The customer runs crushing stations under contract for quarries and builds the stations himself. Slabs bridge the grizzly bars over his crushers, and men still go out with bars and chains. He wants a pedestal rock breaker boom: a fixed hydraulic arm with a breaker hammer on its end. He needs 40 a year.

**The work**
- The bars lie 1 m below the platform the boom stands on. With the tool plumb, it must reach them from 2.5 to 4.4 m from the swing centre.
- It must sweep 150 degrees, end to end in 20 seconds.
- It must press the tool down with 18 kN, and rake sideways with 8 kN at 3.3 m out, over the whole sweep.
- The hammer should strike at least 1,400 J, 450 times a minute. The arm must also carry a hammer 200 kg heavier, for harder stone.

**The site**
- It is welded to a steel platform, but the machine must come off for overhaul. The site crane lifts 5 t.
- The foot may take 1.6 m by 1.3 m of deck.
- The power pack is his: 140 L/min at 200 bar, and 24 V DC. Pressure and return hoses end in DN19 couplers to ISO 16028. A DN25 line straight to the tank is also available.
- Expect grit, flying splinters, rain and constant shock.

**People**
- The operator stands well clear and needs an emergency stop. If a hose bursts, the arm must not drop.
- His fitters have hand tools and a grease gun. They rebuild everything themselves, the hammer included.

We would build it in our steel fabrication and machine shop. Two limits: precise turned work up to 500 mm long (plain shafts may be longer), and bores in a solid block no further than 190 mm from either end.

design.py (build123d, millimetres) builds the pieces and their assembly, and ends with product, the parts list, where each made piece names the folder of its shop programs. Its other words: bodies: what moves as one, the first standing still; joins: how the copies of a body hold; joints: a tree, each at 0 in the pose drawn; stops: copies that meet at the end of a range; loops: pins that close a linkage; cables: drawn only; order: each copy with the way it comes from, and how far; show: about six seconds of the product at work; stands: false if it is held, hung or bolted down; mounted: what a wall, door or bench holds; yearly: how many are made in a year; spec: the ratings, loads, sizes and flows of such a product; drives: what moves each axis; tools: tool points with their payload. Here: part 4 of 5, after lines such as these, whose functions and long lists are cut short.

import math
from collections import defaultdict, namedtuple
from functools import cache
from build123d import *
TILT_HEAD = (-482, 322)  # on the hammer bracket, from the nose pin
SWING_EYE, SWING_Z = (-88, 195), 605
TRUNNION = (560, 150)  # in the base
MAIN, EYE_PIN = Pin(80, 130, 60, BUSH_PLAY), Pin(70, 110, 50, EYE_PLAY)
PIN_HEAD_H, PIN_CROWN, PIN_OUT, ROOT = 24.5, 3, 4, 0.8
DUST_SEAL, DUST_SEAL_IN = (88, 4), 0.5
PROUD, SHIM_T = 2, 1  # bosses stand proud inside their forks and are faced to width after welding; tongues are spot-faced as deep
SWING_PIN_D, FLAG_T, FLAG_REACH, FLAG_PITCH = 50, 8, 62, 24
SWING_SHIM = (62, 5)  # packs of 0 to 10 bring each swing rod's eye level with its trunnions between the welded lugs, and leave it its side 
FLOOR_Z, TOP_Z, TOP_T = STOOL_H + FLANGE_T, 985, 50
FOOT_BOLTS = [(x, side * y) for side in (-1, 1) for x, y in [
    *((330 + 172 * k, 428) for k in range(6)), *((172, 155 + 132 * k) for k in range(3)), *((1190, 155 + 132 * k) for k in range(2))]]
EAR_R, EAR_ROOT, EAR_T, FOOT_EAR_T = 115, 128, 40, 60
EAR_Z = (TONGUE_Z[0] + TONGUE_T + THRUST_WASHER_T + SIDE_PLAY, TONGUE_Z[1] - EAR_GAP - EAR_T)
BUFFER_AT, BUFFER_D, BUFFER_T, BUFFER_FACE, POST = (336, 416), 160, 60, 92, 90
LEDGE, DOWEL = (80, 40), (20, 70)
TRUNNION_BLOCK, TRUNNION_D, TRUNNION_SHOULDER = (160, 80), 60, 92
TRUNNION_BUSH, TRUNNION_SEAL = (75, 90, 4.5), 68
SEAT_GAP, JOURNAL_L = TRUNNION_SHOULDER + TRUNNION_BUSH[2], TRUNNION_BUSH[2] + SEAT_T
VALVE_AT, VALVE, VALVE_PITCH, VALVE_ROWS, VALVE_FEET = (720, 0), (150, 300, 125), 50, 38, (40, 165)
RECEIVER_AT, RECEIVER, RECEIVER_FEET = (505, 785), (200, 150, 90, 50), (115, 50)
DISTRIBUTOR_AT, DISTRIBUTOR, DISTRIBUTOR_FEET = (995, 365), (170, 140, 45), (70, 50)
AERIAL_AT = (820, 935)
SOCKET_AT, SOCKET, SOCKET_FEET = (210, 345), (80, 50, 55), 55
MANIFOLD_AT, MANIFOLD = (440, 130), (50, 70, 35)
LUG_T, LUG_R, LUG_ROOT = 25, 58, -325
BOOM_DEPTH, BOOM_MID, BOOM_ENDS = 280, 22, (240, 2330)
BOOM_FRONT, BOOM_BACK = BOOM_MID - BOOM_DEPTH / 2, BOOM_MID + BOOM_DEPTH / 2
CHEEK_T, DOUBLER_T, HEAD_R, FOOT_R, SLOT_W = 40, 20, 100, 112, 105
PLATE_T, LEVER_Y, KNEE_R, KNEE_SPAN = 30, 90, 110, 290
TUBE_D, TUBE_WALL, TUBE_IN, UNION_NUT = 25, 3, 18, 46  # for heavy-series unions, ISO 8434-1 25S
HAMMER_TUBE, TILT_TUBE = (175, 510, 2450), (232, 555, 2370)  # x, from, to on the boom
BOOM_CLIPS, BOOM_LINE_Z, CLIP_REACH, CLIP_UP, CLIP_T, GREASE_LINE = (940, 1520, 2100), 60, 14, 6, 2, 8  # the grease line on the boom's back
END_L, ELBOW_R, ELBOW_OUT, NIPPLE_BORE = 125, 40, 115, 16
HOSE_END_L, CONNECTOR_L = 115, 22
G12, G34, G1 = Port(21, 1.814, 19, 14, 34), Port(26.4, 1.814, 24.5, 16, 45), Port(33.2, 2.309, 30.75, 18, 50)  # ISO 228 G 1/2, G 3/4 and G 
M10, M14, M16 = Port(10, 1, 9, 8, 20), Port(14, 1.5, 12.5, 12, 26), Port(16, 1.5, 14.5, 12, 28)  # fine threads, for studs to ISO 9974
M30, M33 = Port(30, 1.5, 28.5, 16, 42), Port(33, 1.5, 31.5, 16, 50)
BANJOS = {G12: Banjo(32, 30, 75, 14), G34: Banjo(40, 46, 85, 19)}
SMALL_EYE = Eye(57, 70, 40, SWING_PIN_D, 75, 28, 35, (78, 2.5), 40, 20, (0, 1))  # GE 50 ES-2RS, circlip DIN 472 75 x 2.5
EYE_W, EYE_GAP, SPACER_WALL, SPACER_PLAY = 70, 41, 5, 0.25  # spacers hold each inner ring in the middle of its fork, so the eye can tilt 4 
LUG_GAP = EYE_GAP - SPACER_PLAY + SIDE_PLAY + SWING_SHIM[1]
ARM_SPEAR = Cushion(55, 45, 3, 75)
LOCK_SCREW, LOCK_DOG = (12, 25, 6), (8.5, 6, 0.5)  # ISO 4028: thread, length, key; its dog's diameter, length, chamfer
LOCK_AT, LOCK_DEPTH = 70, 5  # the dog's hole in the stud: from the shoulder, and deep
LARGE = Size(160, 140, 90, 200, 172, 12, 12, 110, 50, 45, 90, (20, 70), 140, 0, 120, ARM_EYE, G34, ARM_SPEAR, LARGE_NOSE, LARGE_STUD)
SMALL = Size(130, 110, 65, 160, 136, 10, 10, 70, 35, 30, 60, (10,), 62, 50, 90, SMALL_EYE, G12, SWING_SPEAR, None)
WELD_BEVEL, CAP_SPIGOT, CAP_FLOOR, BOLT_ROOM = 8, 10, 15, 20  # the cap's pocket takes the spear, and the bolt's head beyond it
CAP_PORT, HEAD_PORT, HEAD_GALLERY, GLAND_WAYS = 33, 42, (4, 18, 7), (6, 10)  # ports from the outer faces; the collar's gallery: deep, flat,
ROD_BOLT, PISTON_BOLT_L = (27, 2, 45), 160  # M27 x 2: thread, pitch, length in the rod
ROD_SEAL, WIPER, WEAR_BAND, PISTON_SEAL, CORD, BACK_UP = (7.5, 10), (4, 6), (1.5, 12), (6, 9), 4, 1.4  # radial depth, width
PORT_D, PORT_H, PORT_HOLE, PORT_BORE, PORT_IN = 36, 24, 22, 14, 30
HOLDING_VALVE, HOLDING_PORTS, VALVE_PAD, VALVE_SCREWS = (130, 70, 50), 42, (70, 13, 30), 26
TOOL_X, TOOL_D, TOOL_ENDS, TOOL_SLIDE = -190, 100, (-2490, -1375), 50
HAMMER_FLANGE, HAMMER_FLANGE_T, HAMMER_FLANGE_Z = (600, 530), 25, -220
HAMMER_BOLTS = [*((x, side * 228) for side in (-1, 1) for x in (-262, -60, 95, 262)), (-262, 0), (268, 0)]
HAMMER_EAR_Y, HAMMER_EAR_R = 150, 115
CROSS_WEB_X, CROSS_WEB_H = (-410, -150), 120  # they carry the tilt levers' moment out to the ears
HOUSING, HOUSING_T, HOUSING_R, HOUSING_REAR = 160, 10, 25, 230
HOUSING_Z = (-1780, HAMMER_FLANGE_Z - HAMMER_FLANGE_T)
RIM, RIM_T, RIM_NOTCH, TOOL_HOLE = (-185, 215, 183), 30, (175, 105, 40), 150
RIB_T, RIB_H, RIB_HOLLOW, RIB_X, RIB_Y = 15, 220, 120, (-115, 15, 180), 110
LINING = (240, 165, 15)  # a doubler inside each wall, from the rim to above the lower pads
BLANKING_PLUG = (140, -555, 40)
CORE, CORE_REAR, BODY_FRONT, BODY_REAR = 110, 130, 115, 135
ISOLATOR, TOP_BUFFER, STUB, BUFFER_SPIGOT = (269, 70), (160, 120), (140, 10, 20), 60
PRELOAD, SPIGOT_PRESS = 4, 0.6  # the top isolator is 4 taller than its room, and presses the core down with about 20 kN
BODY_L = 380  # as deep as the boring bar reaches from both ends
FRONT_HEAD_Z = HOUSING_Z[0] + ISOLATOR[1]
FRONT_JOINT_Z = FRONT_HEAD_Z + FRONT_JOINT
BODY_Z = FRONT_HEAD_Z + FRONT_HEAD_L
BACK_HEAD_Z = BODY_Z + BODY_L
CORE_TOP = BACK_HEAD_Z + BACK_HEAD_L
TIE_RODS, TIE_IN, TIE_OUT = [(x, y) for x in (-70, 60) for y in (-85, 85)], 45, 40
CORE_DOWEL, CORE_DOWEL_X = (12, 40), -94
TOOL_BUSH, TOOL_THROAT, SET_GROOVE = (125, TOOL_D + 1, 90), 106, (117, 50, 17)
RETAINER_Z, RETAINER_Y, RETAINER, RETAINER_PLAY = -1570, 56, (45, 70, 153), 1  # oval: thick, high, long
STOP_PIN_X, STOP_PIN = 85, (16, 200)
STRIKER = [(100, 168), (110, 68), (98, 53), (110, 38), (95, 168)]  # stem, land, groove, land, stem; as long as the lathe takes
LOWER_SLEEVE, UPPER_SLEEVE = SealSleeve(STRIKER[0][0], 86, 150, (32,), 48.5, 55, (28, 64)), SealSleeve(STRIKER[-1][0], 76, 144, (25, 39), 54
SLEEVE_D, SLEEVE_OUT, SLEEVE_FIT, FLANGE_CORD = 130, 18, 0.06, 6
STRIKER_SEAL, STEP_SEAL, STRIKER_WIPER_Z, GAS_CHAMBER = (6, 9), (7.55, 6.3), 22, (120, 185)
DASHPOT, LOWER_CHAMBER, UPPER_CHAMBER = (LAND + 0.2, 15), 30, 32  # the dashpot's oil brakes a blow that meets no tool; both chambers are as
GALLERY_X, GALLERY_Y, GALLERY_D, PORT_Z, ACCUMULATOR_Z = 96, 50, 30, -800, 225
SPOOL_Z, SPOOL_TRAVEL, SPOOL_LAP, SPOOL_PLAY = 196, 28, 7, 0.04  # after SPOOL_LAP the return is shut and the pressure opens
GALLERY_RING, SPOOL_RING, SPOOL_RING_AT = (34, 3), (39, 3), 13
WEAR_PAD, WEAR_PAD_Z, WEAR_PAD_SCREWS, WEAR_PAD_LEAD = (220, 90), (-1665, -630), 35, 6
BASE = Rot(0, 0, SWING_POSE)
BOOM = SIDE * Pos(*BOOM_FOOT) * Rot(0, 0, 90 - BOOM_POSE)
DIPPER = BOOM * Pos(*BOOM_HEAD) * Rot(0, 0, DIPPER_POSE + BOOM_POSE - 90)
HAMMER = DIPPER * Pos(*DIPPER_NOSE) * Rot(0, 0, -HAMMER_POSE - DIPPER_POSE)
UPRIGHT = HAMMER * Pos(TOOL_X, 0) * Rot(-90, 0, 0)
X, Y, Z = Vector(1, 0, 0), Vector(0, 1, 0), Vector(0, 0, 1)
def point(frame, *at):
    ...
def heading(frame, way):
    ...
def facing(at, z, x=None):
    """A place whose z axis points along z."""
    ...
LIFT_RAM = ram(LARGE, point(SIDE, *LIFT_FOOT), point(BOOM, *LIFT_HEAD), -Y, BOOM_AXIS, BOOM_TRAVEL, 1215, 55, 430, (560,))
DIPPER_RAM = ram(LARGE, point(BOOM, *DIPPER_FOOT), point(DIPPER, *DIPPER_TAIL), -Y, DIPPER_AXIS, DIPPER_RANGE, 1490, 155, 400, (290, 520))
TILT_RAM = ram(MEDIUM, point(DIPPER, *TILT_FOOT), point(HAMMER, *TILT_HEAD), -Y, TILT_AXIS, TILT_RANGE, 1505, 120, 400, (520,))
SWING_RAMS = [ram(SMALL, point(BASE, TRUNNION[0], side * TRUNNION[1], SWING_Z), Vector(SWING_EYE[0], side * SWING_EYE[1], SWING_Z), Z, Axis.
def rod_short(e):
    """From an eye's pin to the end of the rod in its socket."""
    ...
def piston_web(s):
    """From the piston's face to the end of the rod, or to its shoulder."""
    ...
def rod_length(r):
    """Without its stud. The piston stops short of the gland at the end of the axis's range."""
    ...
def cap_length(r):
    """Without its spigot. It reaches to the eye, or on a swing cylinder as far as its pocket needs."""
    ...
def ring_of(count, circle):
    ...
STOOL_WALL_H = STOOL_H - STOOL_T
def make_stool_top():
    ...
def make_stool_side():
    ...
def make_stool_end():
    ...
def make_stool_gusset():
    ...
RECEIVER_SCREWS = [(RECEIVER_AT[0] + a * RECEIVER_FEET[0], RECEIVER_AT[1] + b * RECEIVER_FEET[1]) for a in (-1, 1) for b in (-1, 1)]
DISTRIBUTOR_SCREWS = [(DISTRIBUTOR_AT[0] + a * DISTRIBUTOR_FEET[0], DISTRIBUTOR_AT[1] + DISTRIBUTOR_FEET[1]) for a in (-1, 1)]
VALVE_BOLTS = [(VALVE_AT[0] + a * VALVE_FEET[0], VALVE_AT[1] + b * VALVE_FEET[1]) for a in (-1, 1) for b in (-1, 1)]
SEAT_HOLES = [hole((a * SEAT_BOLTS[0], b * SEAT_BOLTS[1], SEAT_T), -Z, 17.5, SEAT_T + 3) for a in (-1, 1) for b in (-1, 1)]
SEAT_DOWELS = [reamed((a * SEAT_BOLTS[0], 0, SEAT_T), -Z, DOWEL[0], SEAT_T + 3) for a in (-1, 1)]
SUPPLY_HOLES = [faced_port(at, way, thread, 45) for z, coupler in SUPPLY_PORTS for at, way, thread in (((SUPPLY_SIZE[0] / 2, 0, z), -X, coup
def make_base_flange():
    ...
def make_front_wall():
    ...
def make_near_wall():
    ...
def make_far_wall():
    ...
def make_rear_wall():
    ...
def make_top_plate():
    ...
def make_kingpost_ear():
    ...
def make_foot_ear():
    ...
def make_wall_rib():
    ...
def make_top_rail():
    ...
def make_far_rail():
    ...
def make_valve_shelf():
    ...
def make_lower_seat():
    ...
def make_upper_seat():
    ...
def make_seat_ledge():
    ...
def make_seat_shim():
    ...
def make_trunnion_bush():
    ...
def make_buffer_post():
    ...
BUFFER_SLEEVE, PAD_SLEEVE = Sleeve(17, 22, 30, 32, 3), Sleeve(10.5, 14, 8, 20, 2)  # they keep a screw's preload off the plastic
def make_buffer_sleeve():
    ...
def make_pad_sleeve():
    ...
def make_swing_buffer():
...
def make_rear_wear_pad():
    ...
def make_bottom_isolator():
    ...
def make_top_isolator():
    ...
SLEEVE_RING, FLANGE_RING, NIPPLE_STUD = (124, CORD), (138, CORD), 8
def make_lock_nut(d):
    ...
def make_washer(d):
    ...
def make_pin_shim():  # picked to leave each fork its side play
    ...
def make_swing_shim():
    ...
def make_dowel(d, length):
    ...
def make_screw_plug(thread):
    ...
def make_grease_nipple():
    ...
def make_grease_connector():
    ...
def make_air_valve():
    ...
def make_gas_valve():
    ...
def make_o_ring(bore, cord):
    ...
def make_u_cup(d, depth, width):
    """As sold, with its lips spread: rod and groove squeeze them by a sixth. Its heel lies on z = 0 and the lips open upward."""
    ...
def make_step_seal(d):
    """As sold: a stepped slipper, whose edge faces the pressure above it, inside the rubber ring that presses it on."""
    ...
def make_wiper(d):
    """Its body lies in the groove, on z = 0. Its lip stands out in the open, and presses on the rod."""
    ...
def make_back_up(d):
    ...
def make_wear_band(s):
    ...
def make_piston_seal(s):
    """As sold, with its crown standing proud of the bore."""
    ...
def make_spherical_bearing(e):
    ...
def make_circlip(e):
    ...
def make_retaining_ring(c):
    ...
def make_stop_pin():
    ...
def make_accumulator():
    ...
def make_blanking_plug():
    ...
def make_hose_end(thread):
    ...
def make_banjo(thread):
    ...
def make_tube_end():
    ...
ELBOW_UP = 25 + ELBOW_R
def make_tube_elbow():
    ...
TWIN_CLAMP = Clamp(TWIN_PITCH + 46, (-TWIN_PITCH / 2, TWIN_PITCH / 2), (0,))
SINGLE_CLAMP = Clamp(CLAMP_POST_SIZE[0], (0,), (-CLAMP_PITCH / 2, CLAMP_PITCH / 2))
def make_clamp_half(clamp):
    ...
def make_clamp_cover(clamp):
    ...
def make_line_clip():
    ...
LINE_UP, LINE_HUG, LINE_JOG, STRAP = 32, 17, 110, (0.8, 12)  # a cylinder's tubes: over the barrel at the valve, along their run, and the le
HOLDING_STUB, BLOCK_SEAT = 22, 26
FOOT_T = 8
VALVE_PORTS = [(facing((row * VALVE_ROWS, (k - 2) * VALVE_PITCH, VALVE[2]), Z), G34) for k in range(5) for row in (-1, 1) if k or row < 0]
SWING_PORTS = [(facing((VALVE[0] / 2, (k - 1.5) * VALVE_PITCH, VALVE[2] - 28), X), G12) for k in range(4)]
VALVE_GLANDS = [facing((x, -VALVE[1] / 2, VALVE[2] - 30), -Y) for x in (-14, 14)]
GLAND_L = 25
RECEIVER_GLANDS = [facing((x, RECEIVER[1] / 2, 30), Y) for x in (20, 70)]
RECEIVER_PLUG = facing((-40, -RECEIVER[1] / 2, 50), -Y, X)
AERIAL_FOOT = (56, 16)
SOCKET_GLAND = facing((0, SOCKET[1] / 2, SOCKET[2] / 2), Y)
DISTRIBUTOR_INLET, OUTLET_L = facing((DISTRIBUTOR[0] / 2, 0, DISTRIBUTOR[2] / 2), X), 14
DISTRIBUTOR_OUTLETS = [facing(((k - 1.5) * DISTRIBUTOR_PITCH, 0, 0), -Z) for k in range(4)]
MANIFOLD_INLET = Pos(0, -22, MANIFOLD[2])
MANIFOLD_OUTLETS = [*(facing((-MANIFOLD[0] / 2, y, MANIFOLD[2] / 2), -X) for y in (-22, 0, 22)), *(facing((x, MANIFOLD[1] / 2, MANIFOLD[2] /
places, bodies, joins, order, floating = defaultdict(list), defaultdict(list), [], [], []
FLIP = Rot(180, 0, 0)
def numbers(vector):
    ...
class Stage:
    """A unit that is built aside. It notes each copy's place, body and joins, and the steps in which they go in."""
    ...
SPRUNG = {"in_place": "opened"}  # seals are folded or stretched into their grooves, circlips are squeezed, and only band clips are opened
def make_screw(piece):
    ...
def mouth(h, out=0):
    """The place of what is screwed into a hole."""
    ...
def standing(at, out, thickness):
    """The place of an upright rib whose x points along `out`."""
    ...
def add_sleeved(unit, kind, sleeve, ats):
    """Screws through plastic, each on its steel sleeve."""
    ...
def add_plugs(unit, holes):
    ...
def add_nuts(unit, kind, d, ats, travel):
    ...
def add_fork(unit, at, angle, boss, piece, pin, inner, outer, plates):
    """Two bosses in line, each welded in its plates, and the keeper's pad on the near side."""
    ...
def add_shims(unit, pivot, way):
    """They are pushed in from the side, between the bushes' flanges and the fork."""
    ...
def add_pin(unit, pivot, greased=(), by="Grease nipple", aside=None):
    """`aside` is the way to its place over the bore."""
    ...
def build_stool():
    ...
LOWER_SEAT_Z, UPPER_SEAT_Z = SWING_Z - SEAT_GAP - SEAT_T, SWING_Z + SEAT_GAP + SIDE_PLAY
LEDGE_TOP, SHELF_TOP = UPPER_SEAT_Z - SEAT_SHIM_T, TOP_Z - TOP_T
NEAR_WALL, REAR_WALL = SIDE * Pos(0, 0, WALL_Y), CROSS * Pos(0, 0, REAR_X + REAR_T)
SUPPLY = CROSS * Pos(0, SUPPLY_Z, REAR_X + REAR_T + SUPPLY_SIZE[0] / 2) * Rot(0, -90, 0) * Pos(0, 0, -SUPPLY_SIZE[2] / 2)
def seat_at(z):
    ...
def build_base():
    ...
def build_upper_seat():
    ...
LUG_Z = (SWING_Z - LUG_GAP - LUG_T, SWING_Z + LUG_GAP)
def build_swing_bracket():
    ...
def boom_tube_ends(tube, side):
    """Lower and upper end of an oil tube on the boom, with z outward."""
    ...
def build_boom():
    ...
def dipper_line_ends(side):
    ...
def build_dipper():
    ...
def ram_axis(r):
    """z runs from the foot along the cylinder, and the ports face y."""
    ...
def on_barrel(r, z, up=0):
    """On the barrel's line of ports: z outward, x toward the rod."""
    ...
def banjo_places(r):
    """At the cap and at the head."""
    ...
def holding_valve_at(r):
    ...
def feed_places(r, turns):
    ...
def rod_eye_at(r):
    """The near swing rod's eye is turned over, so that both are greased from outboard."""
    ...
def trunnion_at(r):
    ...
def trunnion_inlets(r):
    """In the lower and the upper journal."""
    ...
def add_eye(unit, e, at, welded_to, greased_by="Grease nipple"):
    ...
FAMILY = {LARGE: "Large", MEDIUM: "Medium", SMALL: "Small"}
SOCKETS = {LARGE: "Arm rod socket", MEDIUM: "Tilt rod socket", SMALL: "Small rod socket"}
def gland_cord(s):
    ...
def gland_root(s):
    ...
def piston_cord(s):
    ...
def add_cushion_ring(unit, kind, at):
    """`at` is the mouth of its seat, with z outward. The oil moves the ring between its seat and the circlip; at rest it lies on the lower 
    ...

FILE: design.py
def build_cylinder(name, kind, r, feed_turn=None):
    """Gives the unit, and the copies of its barrel and piston."""
    s, family, axis = r.size, FAMILY[r.size], ram_axis(r)
    gland_z, rod_end = r.face - s.flange - s.spigot, r.length - rod_short(s.eye)
    rod_z = rod_end - rod_length(r)
    piston_z = rod_z - piston_web(s)

    head = Stage(name + " gland", axis * Pos(0, 0, gland_z), name + " barrel")
    head.put(family + " gland")
    head.put(family + " rod seal", Pos(0, 0, s.spigot + s.flange - ROD_SEAL_AT + ROD_SEAL[1] + 0.5) * FLIP, how=SPRUNG)
    head.put(family + " wiper", Pos(0, 0, s.spigot + s.flange - WIPER_IN - WIPER[1]), how=SPRUNG)
    head.put_all(family + " gland back-up", [Pos(0, 0, z + CORD_GROOVE[1]) for z in s.cords], how=SPRUNG)
    head.put_all(family + " gland O-ring", [Pos(0, 0, z + CORD_GROOVE[1] / 2) for z in s.cords], how=SPRUNG)
    if s.nose:
        add_cushion_ring(head, family, FLIP)

    slider, cord_z = Stage(name + " piston", axis * Pos(0, 0, piston_z), name + " rod"), piston_web(s) + CORD_AT
    piston_copy = slider.put(family + " piston")
    for (start, _, _), piece in zip(piston_grooves(s), (" wear band", " wear band", " piston seal")):
        slider.put(family + piece, Pos(0, 0, start), how=SPRUNG)
    slider.put_all(family + " piston back-up", [Pos(0, 0, cord_z + z) for z in (0, BACK_UP + CORD_GROOVE[1])], how=SPRUNG)
    slider.put(family + " piston O-ring", Pos(0, 0, cord_z + BACK_UP + CORD_GROOVE[1] / 2), how=SPRUNG)

    inner = Stage(name + " rod", axis, name + " rod")
    rod_copy = inner.put(kind + " rod", Pos(0, 0, rod_z))
    socket = inner.put(SOCKETS[s], Pos(0, 0, r.length - s.eye.neck) * FLIP, -Z, weld=rod_copy)
    add_eye(inner, s.eye, rod_eye_at(r), socket, "Grease nipple" if r in (LIFT_RAM, TILT_RAM) else "Grease connector")
    over_stud = s.stud.length if s.stud else 0
    inner.take(head, -Z, r.face - rod_z + over_stud + 10)
    inner.take(slider, -Z, s.piston + s.hub + over_stud)
    if s.stud:  # the piston is tightened with thread and shoulder oiled; its lock screw is sealed with threadlocker
        seated = LOCK_DEPTH + LOCK_DOG[2] / math.tan(math.radians(59))
        inner.put("Piston lock screw", Pos(0, 0, rod_z) * mouth(dog_hole(s.stud), LOCK_SCREW[1] - seated), Z, LOCK_SCREW[1] + 25)
    else:
        inner.put("Piston bolt", Pos(0, 0, piston_z - s.spear.length) * FLIP, Z, PISTON_BOLT_L + 10, glue=rod_copy)  # threadlocker

    unit = Stage(name + " cylinder", axis, name + " barrel")
    barrel_copy = unit.put(kind + " barrel", Pos(0, 0, r.start))
    if not r.valve:
        unit.on(trunnion_at(r)).put("Trunnion block", Pos(), Z, r.face, weld=barrel_copy)
    unit.put(family + " collar", Pos(0, 0, r.face - s.flange - s.collar), Z, s.lap + 10, weld=barrel_copy)
    if r.valve:
        unit.put("Valve pad", Pos(0, s.tube / 2, r.valve - VALVE_PAD[2] / 2), Y, weld=barrel_copy)
    else:
        unit.put("Port boss", banjo_places(r)[1] * Pos(0, 0, -PORT_H), weld=barrel_copy)
    end = Stage(name + " cap", axis, name + " barrel")
    cap_copy = end.put("Lift cap" if r is LIFT_RAM else family + " cap", Pos(0, 0, r.start - cap_length(r)), weld=barrel_copy)
    add_cushion_ring(end, "Cap", Pos(0, 0, r.start + CAP_SPIGOT))
    unit.take(end, -Z, CAP_SPIGOT + 10)
    if r.valve:
        add_eye(unit, s.eye, r.frame, cap_copy)
    unit.take(inner, Z, r.face - piston_z + s.spear.length + 30)
    unit.screw("Gland screw" if r.valve else "Small gland screw", [Pos(x, y, r.face) for x, y in ring_of(s.screws, s.circle)])
    unit.put_all("Large banjo" if r.valve else "Banjo", banjo_places(r), Z, 25)
    if r.valve:
        unit.put("Holding valve", holding_valve_at(r))
        unit.screw("Block screw", [holding_valve_at(r) * Pos(0, side * VALVE_SCREWS, BLOCK_SEAT) for side in (-1, 1)])
        unit.put_all("Large banjo", feed_places(r, feed_turn), Z, 25)
        unit.put_all(family + " strap", [Pos(0, 0, z) for z in r.straps], how=SPRUNG, clamp=barrel_copy)
    return unit, [barrel_copy, piston_copy]


def build_sleeve(name, s, at):
    """The cups' lips face the oil, but those of the uppermost face the gas; the wiper's faces the tool."""
    unit = Stage(name.lower() + " sleeve", UPRIGHT * at, "hammer")
    unit.put(name + " sleeve")
    *gas, oil = (Pos(0, 0, z + 0.5) for z in s.cups)
    unit.put_all(name + " piston seal", [*(cup * Pos(0, 0, STRIKER_SEAL[1]) * FLIP for cup in gas), oil], how=SPRUNG)
    unit.put(name + " step seal", Pos(0, 0, s.step), how=SPRUNG)
    if s is LOWER_SLEEVE:
        unit.put("Piston wiper", Pos(0, 0, STRIKER_WIPER_Z + WIPER[1]) * FLIP, how=SPRUNG)
    else:
        unit.put("Flange O-ring", Pos(0, 0, FLANGE_CORD + CORD_GROOVE[1] / 2), how=SPRUNG)
    unit.put_all("Sleeve O-ring", [Pos(0, 0, z + CORD_GROOVE[1] / 2) for z in s.cords], how=SPRUNG)
    return unit


STRIKER_Z = BODY_Z + SLEEVES_IN[0] - DASHPOT[1] - STRIKER[0][1]  # at rest, the gas holds it down


def build_core():
    body = Stage("hammer body", UPRIGHT * Pos(0, 0, BODY_Z), "hammer")
    block_copy = body.put("Hammer body")
    for z, way in ((0, -Z), (BODY_L, Z)):
        body.put("Core dowel", Pos(CORE_DOWEL_X, 0, z - CORE_DOWEL[1] / 2), way, CORE_DOWEL[1], press=block_copy)
    add_plugs(body, BODY_PLUGGED)
    body.take(build_sleeve("Lower", LOWER_SLEEVE, Pos(0, 0, BODY_Z - SLEEVE_OUT)), -Z, LOWER_SLEEVE.length)
    body.on(UPRIGHT, "piston").put("Hammer piston", Pos(0, 0, STRIKER_Z), Z, BACK_HEAD_Z - STRIKER_Z + 10)
    body.take(build_sleeve("Upper", UPPER_SLEEVE, Pos(0, 0, BACK_HEAD_Z + SLEEVE_OUT) * FLIP), -Z, UPPER_SLEEVE.length)
    body.on(body.frame, "spool").put("Valve spool", Pos(GALLERY_X, 0, SPOOL_Z), Z, BODY_L - SPOOL_Z + 10)
    lid = Stage("spool cap", body.frame * Pos(GALLERY_X, 0, CAP_Z), "hammer")
    lid.put("Spool cap")
    lid.put("Spool O-ring", Pos(0, 0, SPOOL_RING_AT + SPOOL_RING_GROOVE[1] / 2), how=SPRUNG)
    body.take(lid, Z, 30)
    body.put_all("Gallery O-ring", [Pos(GALLERY_X, k * GALLERY_Y, BODY_L - FACE_SEAT[1] / 2) for k in (-1, 0, 1)], Z, 10)
    body.put("Accumulator", mouth(ACCUMULATOR_PORT), Z, 20)

    unit = Stage("hammer core", UPRIGHT, "hammer")
    front = unit.put("Front head", Pos(0, 0, FRONT_HEAD_Z))
    unit.put("Tool bush", Pos(0, 0, FRONT_HEAD_Z), -Z, TOOL_BUSH[2] + 10, press=front)
    unit.put("Core dowel", Pos(CORE_DOWEL_X, 0, FRONT_JOINT_Z - CORE_DOWEL[1] / 2), Z, CORE_DOWEL[1], press=front)
    upper = unit.put("Upper front head", Pos(0, 0, FRONT_JOINT_Z))
    unit.put("Thrust bush", Pos(0, 0, THRUST_FOOT), Z, THRUST_L + SLEEVE_OUT + 10, press=(front, upper))
    unit.put("Stop pin", facing((SET_PIN[0], STOP_PIN[1] / 2, FRONT_HEAD_Z + SET_PIN[1]), -Y, Z), Z, 2 * CORE, press=front)
    unit.put("Air valve", Pos(0, 0, FRONT_JOINT_Z) * mouth(AIR_PORT), Z, 15)
    unit.take(body, Z, 130)
    unit.put("Back head", Pos(0, 0, BACK_HEAD_Z), Z, 80)
    unit.put_all("Tie rod", [Pos(x, y, FRONT_JOINT_Z - TIE_IN) for x, y in TIE_RODS], Z, TIE_L)  # set with threadlocker
    add_nuts(unit, "Tie rod", 24, [Pos(x, y, CORE_TOP) for x, y in TIE_RODS], TIE_OUT + 5)
    back = unit.on(UPRIGHT * Pos(0, 0, BACK_HEAD_Z))
    add_plugs(back, BACK_HEAD_PLUGGED)
    back.put("Gas valve", mouth(GAS_PORT), Z, 15)
    for rear, z, pads in zip((CORE, CORE_REAR), WEAR_PAD_Z, (["Lower wear pad"] * 4, ["Rear wear pad"] + ["Wear pad"] * 3)):
        for pad, at in zip(pads, pad_places(rear, z)):
            unit.put(pad, at)
            add_sleeved(unit, "Pad", PAD_SLEEVE, [at * Pos(side * WEAR_PAD_SCREWS, 0) for side in (-1, 1)])
    return unit


def build_hammer_bracket():
    unit = Stage("hammer bracket", HAMMER, "hammer")
    upright = unit.on(UPRIGHT)
    flange = upright.put("Bracket flange", Pos(0, 0, HAMMER_FLANGE_Z))
    stub = upright.put("Buffer stub", Pos(0, 0, HAMMER_FLANGE_Z - STUB_L), -Z, weld=flange)
    seat_copy = upright.put("Buffer plate", Pos(0, 0, HAMMER_FLANGE_Z - STUB_L - STUB[2]), -Z, weld=stub)
    webs = unit.put_all("Cross web", [facing((x, DECK, 0), X, Y) for x in CROSS_WEB_X], X, weld=flange)
    levers = [unit.put("Tilt lever", Pos(0, 0, z), Y, CROSS_WEB_H + 10, weld=(flange, *webs)) for z in (-LEVER_Y, LEVER_Y - PLATE_T)]
    tilt_head = add_fork(unit, TILT_HEAD, -62, "Tilt eye boss", "Tilt eye pin", EYE_PIN, EYE_GAP, LEVER_Y, list(zip(levers)))
    ears = unit.pair("Hammer ear", HAMMER_EAR_Y, PLATE_T, weld=[(flange, *webs)] * 2)
    doublers = unit.pair("Ear doubler", HAMMER_EAR_Y + PLATE_T, PLATE_T, weld=ears)
    for side, ear in zip((1, -1), ears):
        upright.put_all("Ear rib", [standing((x - TOOL_X, side * (HAMMER_EAR_Y + PLATE_T), DECK), Y * side, DOUBLER_T) for x in EAR_RIB_X], X, 100, weld=(ear, flange))
    nose = add_fork(unit, (0, 0), 180, "Fork boss", "Nose pin", MAIN, HAMMER_EAR_Y - PROUD, NOSE_PIN_Y, list(zip(ears, doublers)))
    upright.put("Top isolator", Pos(0, 0, CORE_TOP - PRELOAD), -Z, STUB[2] + 10, press=seat_copy)
    return unit, [nose, tilt_head]


HAMMER_PORTS = [Pos(0, 0, BACK_HEAD_Z) * mouth(h) for h in HOSE_PORTS]


def build_hammer():
    unit = Stage("hammer", UPRIGHT, "hammer")
    rim = unit.put("Housing rim", Pos(0, 0, HOUSING_Z[0] - RIM_T))
    far = unit.put("Far housing", way=Y, weld=rim)
    near = unit.put("Near housing", way=-Y, weld=(rim, far))
    *inner, last = (facing(way * HOUSING_IN + Z * (HOUSING_Z[0] + LINING[1] / 2), -way, way.cross(Z)) for way in (Y, -Y, -X, X))
    for at, walls in zip(inner, ((far,), (near,), (far, near))):
        unit.put("Housing doubler", at, Z, 30, weld=(rim, *walls))
    rear = Stage("housing back", UPRIGHT, "hammer")
    back = rear.put("Housing back", weld=(rim, far, near))
    rear.put("Housing doubler", last, weld=(back, rim))  # its foot is welded through the tool's hole
    unit.take(rear, X, 150)
    flange = unit.put("Housing flange", Pos(0, 0, HOUSING_Z[1]), weld=(back, far, near))
    for side, half in ((1, far), (-1, near)):
        unit.put_all("Side rib", [standing((x, side * HOUSING, HOUSING_Z[1]), Y * side, RIB_T) for x in RIB_X], X, 120, weld=(half, flange))
        unit.put("Side rib", standing((-HOUSING, side * RIB_Y, HOUSING_Z[1]), -X, RIB_T), X, 150, weld=(half, flange))
        unit.put("Rear rib", standing((HOUSING_REAR, side * RIB_Y, HOUSING_Z[1]), X, RIB_T), X, 100, weld=(back, flange))
    depth = HAMMER_FLANGE_Z - HOUSING_Z[0]
    unit.put("Bottom isolator", Pos(0, 0, HOUSING_Z[0]), Z, depth + 10)
    unit.take(build_core(), Z, depth)
    bracket, pivots = build_hammer_bracket()
    unit.take(bracket, Y, HAMMER_FLANGE_Z - CORE_TOP + 10)
    unit.screw("Flange bolt", [Pos(x, y, DECK) for x, y in HAMMER_BOLTS])
    add_nuts(unit, "Flange", 20, [Pos(x, y, HOUSING_Z[1]) * FLIP for x, y in HAMMER_BOLTS], 40)
    unit.on(UPRIGHT, "tool").put("Tool", Pos(0, 0, TOOL_ENDS[0]), -Z, TOOL_ENDS[1] - HOUSING_Z[0] + RIM_T + 10)
    unit.put_all("Tool retainer", [facing((-RETAINER[2] / 2, side * RETAINER_Y, RETAINER_Z), X, Z) for side in (-1, 1)], Z, 2 * HOUSING)
    unit.put_all("Stop pin", [facing((side * STOP_PIN_X, STOP_PIN[1] / 2, RETAINER_Z), -Y, Z) for side in (-1, 1)], Z, 2 * HOUSING, press="Front head-1")
    unit.put("Grease nipple", Pos(0, 0, FRONT_HEAD_Z) * mouth(TOOL_GREASE_PORT), Z, 70)
    unit.put_all("Large hose end", HAMMER_PORTS, Z, 120)
    for side, half in ((1, far), (-1, near)):
        unit.put("Blanking plug", facing((BLANKING_PLUG[0], side * HOUSING, BLANKING_PLUG[1]), Y * side), Z, 20, snap=half)
    return unit, pivots


VALVE_PLACE, RECEIVER_PLACE = Pos(*VALVE_AT, SHELF_TOP), NEAR_WALL * Pos(*RECEIVER_AT)
DISTRIBUTOR_PLACE, MANIFOLD_PLACE = NEAR_WALL * Pos(*DISTRIBUTOR_AT), Pos(*MANIFOLD_AT, TOP_Z)
AERIAL_PLACE, SOCKET_PLACE = NEAR_WALL * Pos(*AERIAL_AT), REAR_WALL * Pos(*SOCKET_AT)
SUPPLY_INLETS, SUPPLY_OUTLETS = ([SUPPLY * mouth(h) for h in SUPPLY_HOLES[k::2]] for k in (0, 1))


def add_controls(unit):
    unit.put("Valve bank", VALVE_PLACE)
    unit.screw("Small bolt", [Pos(x, y, SHELF_TOP + FOOT_T) for x, y in VALVE_BOLTS])
    for at, thread in VALVE_PORTS + SWING_PORTS:
        unit.put("Hose end" if thread is G12 else "Large hose end", VALVE_PLACE * at, Z, 20)
    unit.put_all("Large hose end", SUPPLY_OUTLETS, Z, 20)
    unit.put_all("Quick coupler", SUPPLY_INLETS[:2], Z, 20)
    unit.put("Return coupler", SUPPLY_INLETS[2], Z, 25)
    unit.put("Control socket", SOCKET_PLACE)
    unit.screw("Small bolt", [SOCKET_PLACE * Pos(side * SOCKET_FEET, 0, FOOT_T) for side in (-1, 1)])
    unit.put("Receiver case", RECEIVER_PLACE)
    unit.put("Grease distributor", DISTRIBUTOR_PLACE)
    unit.screw("Small bolt", [NEAR_WALL * Pos(x, z, FOOT_T) for x, z in RECEIVER_SCREWS + DISTRIBUTOR_SCREWS])
    unit.put("Receiver lid", RECEIVER_PLACE * Pos(0, 0, RECEIVER[2]))
    unit.put("Receiver plug", RECEIVER_PLACE * RECEIVER_PLUG)
    unit.put("Aerial", AERIAL_PLACE, magnet="Near wall-1")
    unit.put("Grease manifold", MANIFOLD_PLACE)
    unit.screw("Block screw", [MANIFOLD_PLACE * Pos(0, 0, BLOCK_SEAT)])
    for at in (DISTRIBUTOR_PLACE * DISTRIBUTOR_INLET, MANIFOLD_PLACE * MANIFOLD_INLET):
        unit.put("Grease nipple", at, Z, 15)


FEED_TURN = {"lift": (-90, 90), "dipper": (-90, -90), "tilt": (180, -150)}  # the way that the hoses leave each holding valve

def build_machine():
    """Gives each cylinder's barrel and piston."""
    machine, rams, lift = Stage("machine", BASE, "base", order), {}, numbers(Z * (JOURNAL_L + PIN_OUT + 2))
    machine.take(build_stool(), Z, 60)
    base, kingpins = build_base()
    machine.take(base, Z, 60)
    machine.put_all("Foot bolt", [Pos(x, y, STOOL_WALL_H) * FLIP for x, y in FOOT_BOLTS], Z, 105)
    add_nuts(machine, "Foot", 24, [Pos(x, y, FLOOR_Z) for x, y in FOOT_BOLTS], 45)
    buffers = [facing((BUFFER_FACE + BUFFER_T, side * BUFFER_AT[0], BUFFER_AT[1]), -X) for side in (-1, 1)]
    machine.put_all("Swing buffer", buffers)
    add_sleeved(machine, "Buffer", BUFFER_SLEEVE, buffers)

    near, far = SWING_RAMS
    cylinder, rams["far swing"] = build_cylinder("far swing", "Swing", far)
    machine.take(cylinder, path=[lift, numbers(heading(far.frame, -X) * 1200)])
    bracket, lift_foot = build_swing_bracket()
    machine.take(bracket, -X, 500)
    for kingpin, aside in zip(kingpins, ([360, -480, 0], None)):
        add_pin(machine, kingpin, KINGPIN_HOLES[:1], "Grease connector", aside)
    cylinder, rams["near swing"] = build_cylinder("near swing", "Swing", near)
    machine.take(cylinder, turn={"at": numbers(near.frame.position), "axis": [0, 0, 1], "angle": 10}, path=[lift, numbers(heading(BASE, X) * 1500)])
    rearward = numbers(heading(BASE, X) * 700)
    machine.put_all("Seat shim", [seat_at(LEDGE_TOP) * Rot(0, 0, turn) for turn in (0, 180)], how={"path": [lift, rearward]})
    machine.take(build_upper_seat(), path=[lift, rearward])
    from_the_rear = {"path": [numbers(Z * (DOWEL[1] + 10)), rearward]}
    for k, h in enumerate(SEAT_DOWELS[::-1]):
        machine.put("Seat dowel", seat_at(UPPER_SEAT_Z) * mouth(h, -DOWEL[1]), how=from_the_rear, press=f"Seat ledge-{k + 1}")
    machine.put_all("Seat bolt", [seat_at(UPPER_SEAT_Z) * mouth(h) for h in SEAT_HOLES], how=from_the_rear)
    for side, name, r in zip((-1, 1), ("near swing", "far swing"), SWING_RAMS):
        for at in trunnion_inlets(r):
            machine.on(at, name + " barrel").put("Grease connector", how={"path": [numbers(heading(at, Z) * 15), rearward]})
        lugs = machine.on(Pos(SWING_EYE[0], side * SWING_EYE[1], LUG_Z[1] + LUG_T), "swing bracket")
        lugs.put_all("Swing shim", [Pos(0, 0, -LUG_T - z) for z in (SWING_SHIM[1], 2 * LUG_GAP)], Y * side - X, 150)
        lugs.put("Swing pin", Pos(), Z, SWING_PIN_L + 5)
        lugs.put("Pin flag", Pos(), Z, 20)
        lugs.screw("Small bolt", [Pos(x, y, FLAG_T) for x, y in FLAG_SCREWS])

    boom, (boom_foot, boom_head, lift_head, dipper_foot) = build_boom()
    dipper, (dipper_tail, tilt_foot) = build_dipper()
    hammer, (nose, tilt_head) = build_hammer()
    links = [(boom, Y, boom_foot, "lift", LIFT_RAM, 1, (lift_foot, lift_head)), (dipper, Y, boom_head, "dipper", DIPPER_RAM, -1, (dipper_foot, dipper_tail)),
             (hammer, -X, nose, "tilt", TILT_RAM, -1, (tilt_foot, tilt_head))]
    for link, way, pivot, name, r, side, eyes in links:
        machine.take(link, way, 400)
        add_shims(machine, pivot, way)
        add_pin(machine, pivot, main_pin_holes(pivot.length)[::2])
        cylinder, rams[name] = build_cylinder(name, name.title(), r, FEED_TURN[name])
        machine.take(cylinder, path=[numbers(heading(r.frame, Y) * side * 400)])
        for pin in eyes:
            add_pin(machine, pin)
    add_controls(machine)
    return rams


rams = build_machine()


# ---------------------------------------------------------------- Hoses and cables

HOSE, LARGE_HOSE, CABLE, AERIAL_LEAD = 25, 30, 12, 6
GUARDED = "#5a5856 rubber"  # hoses in a wire spring guard
# The hoses rise from the valve bank in two arches, to the near and the far side of the boom's foot, and fan out between them
NEAR_ARCH = [(490, 560, 1480), (545, 490, 1740), (400, 280, 1860), (190, 10, 1750)]
FAR_ARCH = [(410, 690, 1560), (470, 600, 1870), (275, 420, 2010), (90, 280, 1840)]
HAMMER_LOOP = [(-530, 85, 210), (-450, -20, 245), (-320, -45, 285), (-190, 45, 300), (-70, 160, 280), (50, 180, 240)]  # on the dipper
TILT_LOOP = [[(340, 245, 215), (420, 400, 200), (340, 545, 175), (120, 610, 170)], [(340, 245, -215), (430, 420, -185), (340, 640, -60), (60, 700, 110)]]  # on the dipper, near and far
HAMMER_SLACK = [(590, 100, 195), (790, -230, 185), (890, -480, 155), (800, -660, 120), (570, -745, 80), (300, -780, 50)]  # on the hammer
LIFT_SLACK = [[(10, -255, 1260), (-260, -280, 1060), (-470, -265, 920)], [(60, 330, 1350), (-260, 300, 1080), (-620, 240, 900), (-850, 130, 830), (-870, 0, 825)]]
SWING_SLACK = [[(1130, 50, 990), (1270, 130, 860), (1225, 190, 715)],  # to cap and head
               [(1040, 95, 950), (950, 150, 830), (700, 260, 830), (520, 320, 810), (425, 305, 745)]]
BOOM_GREASE = [(430, 200, 100), (410, 470, 100), (230, 700, 90), *((BOOM_BACK + CLIP_UP, y, BOOM_LINE_Z) for y in (BOOM_CLIPS[0] - 60, *BOOM_CLIPS, BOOM_ENDS[1] - 100, BOOM_ENDS[1] - 50))]
TAIL_GREASE = [(380, -40, 95), (545, 110, 108), (550, 380, 105), (660, 560, 30), (765, 440, 0)]
KINGPIN_GREASE = [[(330, 85, 1000), (230, 10, 997), (135, 0, 1003), (85, 0, 1055), (30, 0, 1078)],  # the upper one stays under the boom's foot, the lower one under the swing rods
                  [(330, 190, 1000), (225, 290, 990), (235, 300, 800), (235, 295, 540), (190, 130, 500), (45, 15, 535)]]
BOOM_GREASE_LOOP = [(330, 140, 1040), (400, 120, 1250), (330, 110, 1480), (150, 100, 1470)]  # its slack, for the swing and for the lowered boom
BEHIND_THE_TOP = [(480, 215, 1005), (515, 215, 925), (560, 60, 860), (480, -40, 790), (350, 0, 740)]  # slack for the rods' strokes
WINDOW_GREASE, EYE_GREASE = (280, 205, 690), [(-100, 85, 25), (-35, 120, 0)]  # in the front wall's window; beside each swing rod, from its eye
TRUNNION_GREASE = [[(860, -290, 350), (640, 0, 350)], [(760, -335, 420), (700, -340, 620), (690, -300, 800), (610, 0, 840)]]  # to the lower and the upper journals
DIPPER_SLACK = [(290, 370, 1660), (270, 380, 1400), (120, 330, 1400), (20, 260, 1660)]
BOOM_LEAD = 270  # the hoses run straight out of the elbows at the boom's foot, and that length is their slack
HAMMER_RETURN = [(1130, -115, 1000), (900, -90, 1300)]  # from the supply block past the valve bank


def tip(body, at, out=0, way=Z):
    """The end of a fitting, and the way that a line leaves it."""
    return body, point(at, *(way * out)), heading(at, way)


def via(body, frame, points, side=1):
    return [(body, point(frame, x, y, z * side), None) for x, y, z in points]


def line(d, *points, finish="black rubber"):
    """From one tip to another; at each point between them it runs midway between the way from the last point and the way to the next."""
    through = []
    for k, (body, at, way) in enumerate(points):
        if way is None:
            way = ((points[k + 1][1] - at).normalized() + (at - points[k - 1][1]).normalized()).normalized()
        elif k == len(points) - 1:
            way = -way
        through.append([body, [round(v, 1) for v in at], numbers(way)])
    return {"d": d, "finish": finish, "through": through}


def valve_tip(k):
    return tip("base", BASE * VALVE_PLACE * (VALVE_PORTS + SWING_PORTS)[k][0], HOSE_END_L)


def banjo_tip(body, r, at):
    b = BANJOS[r.size.port]
    return tip(body, ram_axis(r) * at * Pos(0, 0, b.high / 2), b.out, X)


def elbow_tip(body, at):
    return tip(body, at * Pos(0, 0, ELBOW_UP), ELBOW_OUT, X)


def eye_tip(body, r):
    return tip(body, rod_eye_at(r) * Pos(0, 0, -EYE_W / 2) * mouth(eye_holes(r.size.eye)[0]), CONNECTOR_L)


def into_boom(at):
    end = body, place, way = elbow_tip("boom", at)
    return (body, place + way * BOOM_LEAD, None), end


def arch(share):
    return [("base", Vector(near) * (1 - share) + Vector(far) * share, None) for near, far in zip(NEAR_ARCH, FAR_ARCH)]


def oil_lines():
    lines = []
    feeds = {name: [banjo_tip(name + " barrel", r, at) for at in feed_places(r, FEED_TURN[name])] for name, r in (("lift", LIFT_RAM), ("dipper", DIPPER_RAM), ("tilt", TILT_RAM))}
    hammer_starts = [valve_tip(0)], [tip("base", BASE * SUPPLY_OUTLETS[2], HOSE_END_L), *via("base", BASE, HAMMER_RETURN)]
    for k, side in enumerate((1, -1)):
        hammer_ends, tilt_ends = ([BOOM * at for at in boom_tube_ends(tube, side)] for tube in (HAMMER_TUBE, TILT_TUBE))
        elbow, outlet = (DIPPER * at for at in dipper_line_ends(side))
        lines += [
            line(LARGE_HOSE, *hammer_starts[k], *arch(k), *into_boom(hammer_ends[0])),
            line(LARGE_HOSE, valve_tip(1 + k), *arch((1 + 5 * k) / 7), *into_boom(tilt_ends[0])),
            line(LARGE_HOSE, valve_tip(3 + k), *arch((2 + 3 * k) / 7), *via("swing bracket", Pos(), LIFT_SLACK[k]), feeds["lift"][k]),
            line(LARGE_HOSE, valve_tip(5 + k), *arch((3 + k) / 7)[:3], *via("swing bracket", Pos(20 * k, 30 * k, -70 * k), DIPPER_SLACK), feeds["dipper"][1 - k]),
            line(LARGE_HOSE, elbow_tip("dipper", elbow), *via("dipper", DIPPER, HAMMER_LOOP, side), tip("boom", hammer_ends[1], END_L), finish=GUARDED),
            line(LARGE_HOSE, tip("boom", tilt_ends[1], END_L), *via("dipper", DIPPER, TILT_LOOP[k]), feeds["tilt"][k], finish=GUARDED),
            line(LARGE_HOSE, tip("dipper", outlet, END_L), *via("hammer", HAMMER, HAMMER_SLACK, side), tip("hammer", UPRIGHT * HAMMER_PORTS[1 - k], HOSE_END_L), finish=GUARDED),
            line(LARGE_HOSE, valve_tip(7 + k), *via("base", BASE, [(880 + 30 * k, 150 - 90 * k, 1330 - 50 * k), (1130, 95 - 95 * k, 1060)]), tip("base", BASE * SUPPLY_OUTLETS[k], HOSE_END_L))]
    for name, r in (("lift", LIFT_RAM), ("dipper", DIPPER_RAM), ("tilt", TILT_RAM)):
        body, strap, head = name + " barrel", r.straps[-1] + STRAP[1], r.face - r.size.flange - HEAD_PORT - BANJOS[r.size.port].out
        run = [tip(body, ram_axis(r) * on_barrel(r, z, up), 0, X) for z, up in ((strap, LINE_UP), (strap + LINE_JOG, LINE_HUG), (head - LINE_JOG, LINE_HUG))]
        for side, at, points in zip((-1, 1), banjo_places(r), ([], run)):
            stub = tip(body, ram_axis(r) * on_barrel(r, r.valve, LINE_UP), HOLDING_VALVE[0] / 2 + HOLDING_STUB, X * side)
            lines.append(line(TUBE_D, stub, *points, banjo_tip(body, r, at), finish="black steel"))
    for k, (name, r, side) in enumerate(zip(("near swing", "far swing"), SWING_RAMS, (-1, 1))):
        for j, at in enumerate(banjo_places(r)):
            lines.append(line(HOSE, valve_tip(len(VALVE_PORTS) + (1 + k if j == 0 else 3 * k)), *via("base", BASE, [(x, side * y, z) for x, y, z in SWING_SLACK[j]]), banjo_tip(name + " barrel", r, at)))
    return lines


def grease_lines():
    king, boom, lower_king, *eyes = (tip("base", BASE * MANIFOLD_PLACE * at, OUTLET_L) for at in MANIFOLD_OUTLETS)
    wall = [tip("base", BASE * DISTRIBUTOR_PLACE * at, OUTLET_L) for at in DISTRIBUTOR_OUTLETS]
    lines = [
        line(GREASE_LINE, king, *via("base", BASE, KINGPIN_GREASE[0]), tip("base", Pos(0, 0, TOP_Z + PIN_TOP), CONNECTOR_L)),
        line(GREASE_LINE, lower_king, *via("base", BASE, KINGPIN_GREASE[1]), tip("base", Pos(0, 0, EAR_Z[0] + EAR_T + PIN_TOP), CONNECTOR_L)),
        line(GREASE_LINE, boom, *via("base", BASE, BOOM_GREASE_LOOP), *via("boom", BOOM, BOOM_GREASE), *via("dipper", DIPPER, TAIL_GREASE), eye_tip("dipper rod", DIPPER_RAM))]
    for k, (name, r, side) in enumerate(zip(("near swing", "far swing"), SWING_RAMS, (-1, 1))):
        apart, (x, y, z) = BASE * Pos(0, 12 * k), WINDOW_GREASE
        beside = via(name + " rod", r.frame * Pos(r.length, 0), [(along, -side * out, up) for along, out, up in EYE_GREASE])
        lines.append(line(GREASE_LINE, eyes[k], *via("base", apart, BEHIND_THE_TOP), *via("base", BASE, [(x, side * y, z)]), *beside, eye_tip(name + " rod", r)))
        for j, ((*run, (x, _, z)), at) in enumerate(zip(TRUNNION_GREASE, trunnion_inlets(r))):
            points = [*via("base", apart, run), *via("base", BASE, [(x, side * TRUNNION[1] - 30, z)])]
            lines.append(line(GREASE_LINE, wall[2 * (1 - j) + k], *points, tip(name + " barrel", at, CONNECTOR_L)))
    return lines


def other_lines():
    glands = [tip("base", BASE * VALVE_PLACE * at, GLAND_L) for at in VALVE_GLANDS]
    receiver = [tip("base", BASE * RECEIVER_PLACE * at, GLAND_L) for at in RECEIVER_GLANDS]
    coil = [(AERIAL_AT[0] - 20 + 70 * math.sin(a), AERIAL_AT[1] - 100 - 70 * math.cos(a), 10 + 1.1 * a) for a in (math.tau * k / 4 for k in range(1, 23))]
    return [
        line(CABLE, receiver[0], *via("base", BASE, [(560, -380, 1030), (650, -290, 1070)]), glands[0]),
        line(CABLE, glands[1], *via("base", BASE, [(830, -250, 1030), (1000, -190, 1040), (1160, 120, 860)]), tip("base", BASE * SOCKET_PLACE * SOCKET_GLAND, GLAND_L)),
        line(AERIAL_LEAD, receiver[1], *via("base", BASE * NEAR_WALL, [(630, 935, 22), (700, 860, 10), (780, 768, 8), *coil]), tip("base", BASE * AERIAL_PLACE * Pos(0, 0, AERIAL_FOOT[1] + 18)))]


if __name__ == "__main__":
    assembly = Compound(children=[
        *[at * make_stool_side() for at in places["Stool side"]],  # Stool side
        *[at * make_stool_end() for at in places["Stool end"]],  # Stool end
        *[at * make_stool_gusset() for at in places["Stool gusset"]],  # Stool gusset
        *[at * make_stool_top() for at in places["Stool top"]],  # Stool top
        *[at * make_base_flange() for at in places["Base flange"]],  # Base flange
        *[at * make_front_wall() for at in places["Front wall"]],  # Front wall
        *[at * make_rear_wall() for at in places["Rear wall"]],  # Rear wall
        *[at * make_wall_rib() for at in places["Wall rib"]],  # Wall rib
        *[at * make_far_wall() for at in places["Far wall"]],  # Far wall
        *[at * make_near_wall() for at in places["Near wall"]],  # Near wall
        *[at * make_lower_seat() for at in places["Lower seat"]],  # Lower seat
        *[at * make_trunnion_bush() for at in places["Trunnion bush"]],  # Trunnion bush
        *[at * make_u_cup(TRUNNION_D, (TRUNNION_SEAL - TRUNNION_D) / 2, DUST_SEAL[1]) for at in places["Trunnion seal"]],  # Trunnion seal
        *[at * make_seat_ledge() for at in places["Seat ledge"]],  # Seat ledge
        *[at * make_top_rail() for at in places["Top rail"]],  # Top rail
        *[at * make_far_rail() for at in places["Far rail"]],  # Far rail
        *[at * make_foot_ear() for at in places["Foot ear"]],  # Foot ear
        *[at * make_fork_boss() for at in places["Fork boss"]],  # Fork boss
        *[at * make_kingpost_ear() for at in places["Kingpost ear"]],  # Kingpost ear
        *[at * make_ear_boss() for at in places["Ear boss"]],  # Ear boss
        *[at * make_top_plate() for at in places["Top plate"]],  # Top plate
        *[at * make_valve_shelf() for at in places["Valve shelf"]],  # Valve shelf
        *[at * make_supply_block() for at in places["Supply block"]],  # Supply block
        *[at * make_buffer_post() for at in places["Buffer post"]],  # Buffer post
        *[at * make_keeper_pad() for at in places["Keeper pad"]],  # Keeper pad
        *[at * make_screw("Foot bolt") for at in places["Foot bolt"]],  # Foot bolt
        *[at * make_washer(24) for at in places["Foot washer"]],  # Foot washer
        *[at * make_lock_nut(24) for at in places["Foot nut"]],  # Foot nut
        *[at * make_swing_buffer() for at in places["Swing buffer"]],  # Swing buffer
        *[at * make_buffer_sleeve() for at in places["Buffer sleeve"]],  # Buffer sleeve
        *[at * make_screw("Buffer screw") for at in places["Buffer screw"]],  # Buffer screw
        *[at * make_small_gland() for at in places["Small gland"]],  # Small gland
        *[at * make_u_cup(SMALL.rod, *ROD_SEAL) for at in places["Small rod seal"]],  # Small rod seal
        *[at * make_wiper(SMALL.rod) for at in places["Small wiper"]],  # Small wiper
        *[at * make_back_up(gland_root(SMALL)) for at in places["Small gland back-up"]],  # Small gland back-up
        *[at * make_o_ring(*gland_cord(SMALL)) for at in places["Small gland O-ring"]],  # Small gland O-ring
        *[at * make_small_piston() for at in places["Small piston"]],  # Small piston
        *[at * make_wear_band(SMALL) for at in places["Small wear band"]],  # Small wear band
        *[at * make_piston_seal(SMALL) for at in places["Small piston seal"]],  # Small piston seal
        *[at * make_back_up(SMALL.rod) for at in places["Small piston back-up"]],  # Small piston back-up
        *[at * make_o_ring(*piston_cord(SMALL)) for at in places["Small piston O-ring"]],  # Small piston O-ring
        *[at * make_swing_rod() for at in places["Swing rod"]],  # Swing rod
        *[at * make_small_rod_socket() for at in places["Small rod socket"]],  # Small rod socket
        *[at * make_small_eye() for at in places["Small eye"]],  # Small eye
        *[at * make_spherical_bearing(SMALL_EYE) for at in places["Small eye bearing"]],  # Small eye bearing
        *[at * make_circlip(SMALL_EYE) for at in places["Small eye circlip"]],  # Small eye circlip
        *[at * make_small_eye_spacer() for at in places["Small eye spacer"]],  # Small eye spacer
        *[at * make_grease_connector() for at in places["Grease connector"]],  # Grease connector
        *[at * make_grease_nipple() for at in places["Grease nipple"]],  # Grease nipple
        *[at * make_swing_barrel() for at in places["Swing barrel"]],  # Swing barrel
        *[at * make_trunnion_block() for at in places["Trunnion block"]],  # Trunnion block
        *[at * make_small_cap() for at in places["Small cap"]],  # Small cap
        *[at * make_cap_cushion_ring() for at in places["Cap cushion ring"]],  # Cap cushion ring
        *[at * make_retaining_ring(ARM_SPEAR) for at in places["Cap retaining ring"]],  # Cap retaining ring
        *[at * make_small_collar() for at in places["Small collar"]],  # Small collar
        *[at * make_port_boss() for at in places["Port boss"]],  # Port boss
        *[at * make_screw("Small gland screw") for at in places["Small gland screw"]],  # Small gland screw
        *[at * make_banjo(G12) for at in places["Banjo"]],  # Banjo
        *[at * make_bracket_side() for at in places["Bracket side"]],  # Bracket side
        *[at * make_bracket_deck() for at in places["Bracket deck"]],  # Bracket deck
        *[at * make_front_web() for at in places["Front web"]],  # Front web
        *[at * make_tongue() for at in places["Tongue"]],  # Tongue
        *[at * make_rear_web() for at in places["Rear web"]],  # Rear web
        *[at * make_swing_lug() for at in places["Swing lug"]],  # Swing lug
        *[at * make_bracket_eye_boss() for at in places["Bracket eye boss"]],  # Bracket eye boss
        *[at * make_pivot_hub() for at in places["Pivot hub"]],  # Pivot hub
        *[at * make_pivot_bush() for at in places["Pivot bush"]],  # Pivot bush
        *[at * make_kingpost_bush() for at in places["Kingpost bush"]],  # Kingpost bush
        *[at * make_u_cup(MAIN.d, (DUST_SEAL[0] - MAIN.d) / 2, DUST_SEAL[1]) for at in places["Dust seal"]],  # Dust seal
        *[at * make_thrust_washer() for at in places["Thrust washer"]],  # Thrust washer
        *[at * make_kingpin() for at in places["Kingpin"]],  # Kingpin
        *[at * make_keeper() for at in places["Keeper"]],  # Keeper
        *[at * make_screw("Keeper bolt") for at in places["Keeper bolt"]],  # Keeper bolt
        *[at * make_seat_shim() for at in places["Seat shim"]],  # Seat shim
        *[at * make_upper_seat() for at in places["Upper seat"]],  # Upper seat
        *[at * make_dowel(*DOWEL) for at in places["Seat dowel"]],  # Seat dowel
        *[at * make_screw("Seat bolt") for at in places["Seat bolt"]],  # Seat bolt
        *[at * make_swing_shim() for at in places["Swing shim"]],  # Swing shim
        *[at * make_swing_pin() for at in places["Swing pin"]],  # Swing pin
        *[at * make_pin_flag() for at in places["Pin flag"]],  # Pin flag
        *[at * make_screw("Small bolt") for at in places["Small bolt"]],  # Small bolt
        *[at * make_boom_tube() for at in places["Boom tube"]],  # Boom tube
        *[at * make_boom_diaphragm() for at in places["Boom diaphragm"]],  # Boom diaphragm
        *[at * make_boom_cap() for at in places["Boom cap"]],  # Boom cap
        *[at * make_foot_cheek() for at in places["Foot cheek"]],  # Foot cheek
        *[at * make_head_cheek() for at in places["Head cheek"]],  # Head cheek
        *[at * make_foot_doubler() for at in places["Foot doubler"]],  # Foot doubler
        *[at * make_head_doubler() for at in places["Head doubler"]],  # Head doubler
        *[at * make_lifting_eye() for at in places["Lifting eye"]],  # Lifting eye
        *[at * make_boom_eye_boss() for at in places["Boom eye boss"]],  # Boom eye boss
        *[at * make_clamp_plate() for at in places["Clamp plate"]],  # Clamp plate
        *[at * make_clamp_half(TWIN_CLAMP) for at in places["Twin clamp half"]],  # Twin clamp half
        *[at * make_hammer_tube() for at in places["Hammer tube"]],  # Hammer tube
        *[at * make_tilt_tube() for at in places["Tilt tube"]],  # Tilt tube
        *[at * make_clamp_cover(TWIN_CLAMP) for at in places["Twin clamp cover"]],  # Twin clamp cover
        *[at * make_screw("Clamp bolt") for at in places["Clamp bolt"]],  # Clamp bolt
        *[at * make_tube_elbow() for at in places["Tube elbow"]],  # Tube elbow
        *[at * make_tube_end() for at in places["Tube end"]],  # Tube end
        *[at * make_line_clip() for at in places["Line clip"]],  # Line clip
        *[at * make_screw("Clip bolt") for at in places["Clip bolt"]],  # Clip bolt
        *[at * make_dipper_tube() for at in places["Dipper tube"]],  # Dipper tube
        *[at * make_dipper_diaphragm() for at in places["Dipper diaphragm"]],  # Dipper diaphragm
        *[at * make_dipper_cap() for at in places["Dipper cap"]],  # Dipper cap
        *[at * make_nose_wrap() for at in places["Nose wrap"]],  # Nose wrap
        *[at * make_nose_side() for at in places["Nose side"]],  # Nose side
        *[at * make_tail_lug() for at in places["Tail lug"]],  # Tail lug
        *[at * make_dipper_cheek() for at in places["Dipper cheek"]],  # Dipper cheek
        *[at * make_knee_lug() for at in places["Knee lug"]],  # Knee lug
        *[at * make_knee_plate() for at in places["Knee plate"]],  # Knee plate
        *[at * make_tilt_lug() for at in places["Tilt lug"]],  # Tilt lug
        *[at * make_line_cleat() for at in places["Line cleat"]],  # Line cleat
        *[at * make_tail_eye_boss() for at in places["Tail eye boss"]],  # Tail eye boss
        *[at * make_tilt_eye_boss() for at in places["Tilt eye boss"]],  # Tilt eye boss
        *[at * make_nose_hub() for at in places["Nose hub"]],  # Nose hub
        *[at * make_clamp_post() for at in places["Clamp post"]],  # Clamp post
        *[at * make_clamp_half(SINGLE_CLAMP) for at in places["Single clamp half"]],  # Single clamp half
        *[at * make_dipper_line() for at in places["Dipper line"]],  # Dipper line
        *[at * make_clamp_cover(SINGLE_CLAMP) for at in places["Single clamp cover"]],  # Single clamp cover
        *[at * make_housing_rim() for at in places["Housing rim"]],  # Housing rim
        *[at * make_housing_back() for at in places["Housing back"]],  # Housing back
        *[at * make_far_housing() for at in places["Far housing"]],  # Far housing
        *[at * make_near_housing() for at in places["Near housing"]],  # Near housing
        *[at * make_housing_doubler() for at in places["Housing doubler"]],  # Housing doubler
        *[at * make_housing_flange() for at in places["Housing flange"]],  # Housing flange
        *[at * make_side_rib() for at in places["Side rib"]],  # Side rib
        *[at * make_rear_rib() for at in places["Rear rib"]],  # Rear rib
        *[at * make_bottom_isolator() for at in places["Bottom isolator"]],  # Bottom isolator
        *[at * make_hammer_body() for at in places["Hammer body"]],  # Hammer body
        *[at * make_dowel(*CORE_DOWEL) for at in places["Core dowel"]],  # Core dowel
        *[at * make_screw_plug(M30) for at in places["Large plug"]],  # Large plug
        *[at * make_screw_plug(M16) for at in places["Gallery plug"]],  # Gallery plug
        *[at * make_screw_plug(M10) for at in places["Small plug"]],  # Small plug
        *[at * make_lower_sleeve() for at in places["Lower sleeve"]],  # Lower sleeve
        *[at * make_u_cup(LOWER_SLEEVE.stem, *STRIKER_SEAL) for at in places["Lower piston seal"]],  # Lower piston seal
        *[at * make_step_seal(LOWER_SLEEVE.stem) for at in places["Lower step seal"]],  # Lower step seal
        *[at * make_wiper(LOWER_SLEEVE.stem) for at in places["Piston wiper"]],  # Piston wiper
        *[at * make_o_ring(*SLEEVE_RING) for at in places["Sleeve O-ring"]],  # Sleeve O-ring
        *[at * make_hammer_piston() for at in places["Hammer piston"]],  # Hammer piston
        *[at * make_upper_sleeve() for at in places["Upper sleeve"]],  # Upper sleeve
        *[at * make_u_cup(UPPER_SLEEVE.stem, *STRIKER_SEAL) for at in places["Upper piston seal"]],  # Upper piston seal
        *[at * make_step_seal(UPPER_SLEEVE.stem) for at in places["Upper step seal"]],  # Upper step seal
        *[at * make_o_ring(*FLANGE_RING) for at in places["Flange O-ring"]],  # Flange O-ring
        *[at * make_valve_spool() for at in places["Valve spool"]],  # Valve spool
        *[at * make_spool_cap() for at in places["Spool cap"]],  # Spool cap
        *[at * make_o_ring(*GALLERY_RING) for at in places["Gallery O-ring"]],  # Gallery O-ring
        *[at * make_o_ring(*SPOOL_RING) for at in places["Spool O-ring"]],  # Spool O-ring
        *[at * make_accumulator() for at in places["Accumulator"]],  # Accumulator
        *[at * make_front_head() for at in places["Front head"]],  # Front head
        *[at * make_tool_bush() for at in places["Tool bush"]],  # Tool bush
        *[at * make_upper_front_head() for at in places["Upper front head"]],  # Upper front head
        *[at * make_thrust_bush() for at in places["Thrust bush"]],  # Thrust bush
        *[at * make_stop_pin() for at in places["Stop pin"]],  # Stop pin
        *[at * make_air_valve() for at in places["Air valve"]],  # Air valve
        *[at * make_back_head() for at in places["Back head"]],  # Back head
        *[at * make_tie_rod() for at in places["Tie rod"]],  # Tie rod
        *[at * make_washer(24) for at in places["Tie rod washer"]],  # Tie rod washer
        *[at * make_lock_nut(24) for at in places["Tie rod nut"]],  # Tie rod nut

        *[at * make_gas_valve() for at in places["Gas valve"]],  # Gas valve
        *[at * make_lower_wear_pad() for at in places["Lower wear pad"]],  # Lower wear pad
        *[at * make_wear_pad() for at in places["Wear pad"]],  # Wear pad
        *[at * make_pad_sleeve() for at in places["Pad sleeve"]],  # Pad sleeve
        *[at * make_screw("Pad screw") for at in places["Pad screw"]],  # Pad screw
        *[at * make_rear_wear_pad() for at in places["Rear wear pad"]],  # Rear wear pad
        *[at * make_bracket_flange() for at in places["Bracket flange"]],  # Bracket flange
        *[at * make_buffer_stub() for at in places["Buffer stub"]],  # Buffer stub
        *[at * make_buffer_plate() for at in places["Buffer plate"]],  # Buffer plate
        *[at * make_cross_web() for at in places["Cross web"]],  # Cross web
        *[at * make_tilt_lever() for at in places["Tilt lever"]],  # Tilt lever
        *[at * make_hammer_ear() for at in places["Hammer ear"]],  # Hammer ear
        *[at * make_ear_doubler() for at in places["Ear doubler"]],  # Ear doubler
        *[at * make_ear_rib() for at in places["Ear rib"]],  # Ear rib
        *[at * make_top_isolator() for at in places["Top isolator"]],  # Top isolator
        *[at * make_screw("Flange bolt") for at in places["Flange bolt"]],  # Flange bolt
        *[at * make_washer(20) for at in places["Flange washer"]],  # Flange washer
        *[at * make_lock_nut(20) for at in places["Flange nut"]],  # Flange nut
        *[at * make_tool() for at in places["Tool"]],  # Tool
        *[at * make_tool_retainer() for at in places["Tool retainer"]],  # Tool retainer
        *[at * make_hose_end(G34) for at in places["Large hose end"]],  # Large hose end
        *[at * make_blanking_plug() for at in places["Blanking plug"]],  # Blanking plug
        *[at * make_pin_shim() for at in places["Pin shim"]],  # Pin shim
        *[at * make_boom_pin() for at in places["Boom pin"]],  # Boom pin
        *[at * make_large_gland() for at in places["Large gland"]],  # Large gland
        *[at * make_u_cup(LARGE.rod, *ROD_SEAL) for at in places["Large rod seal"]],  # Large rod seal
        *[at * make_wiper(LARGE.rod) for at in places["Large wiper"]],  # Large wiper
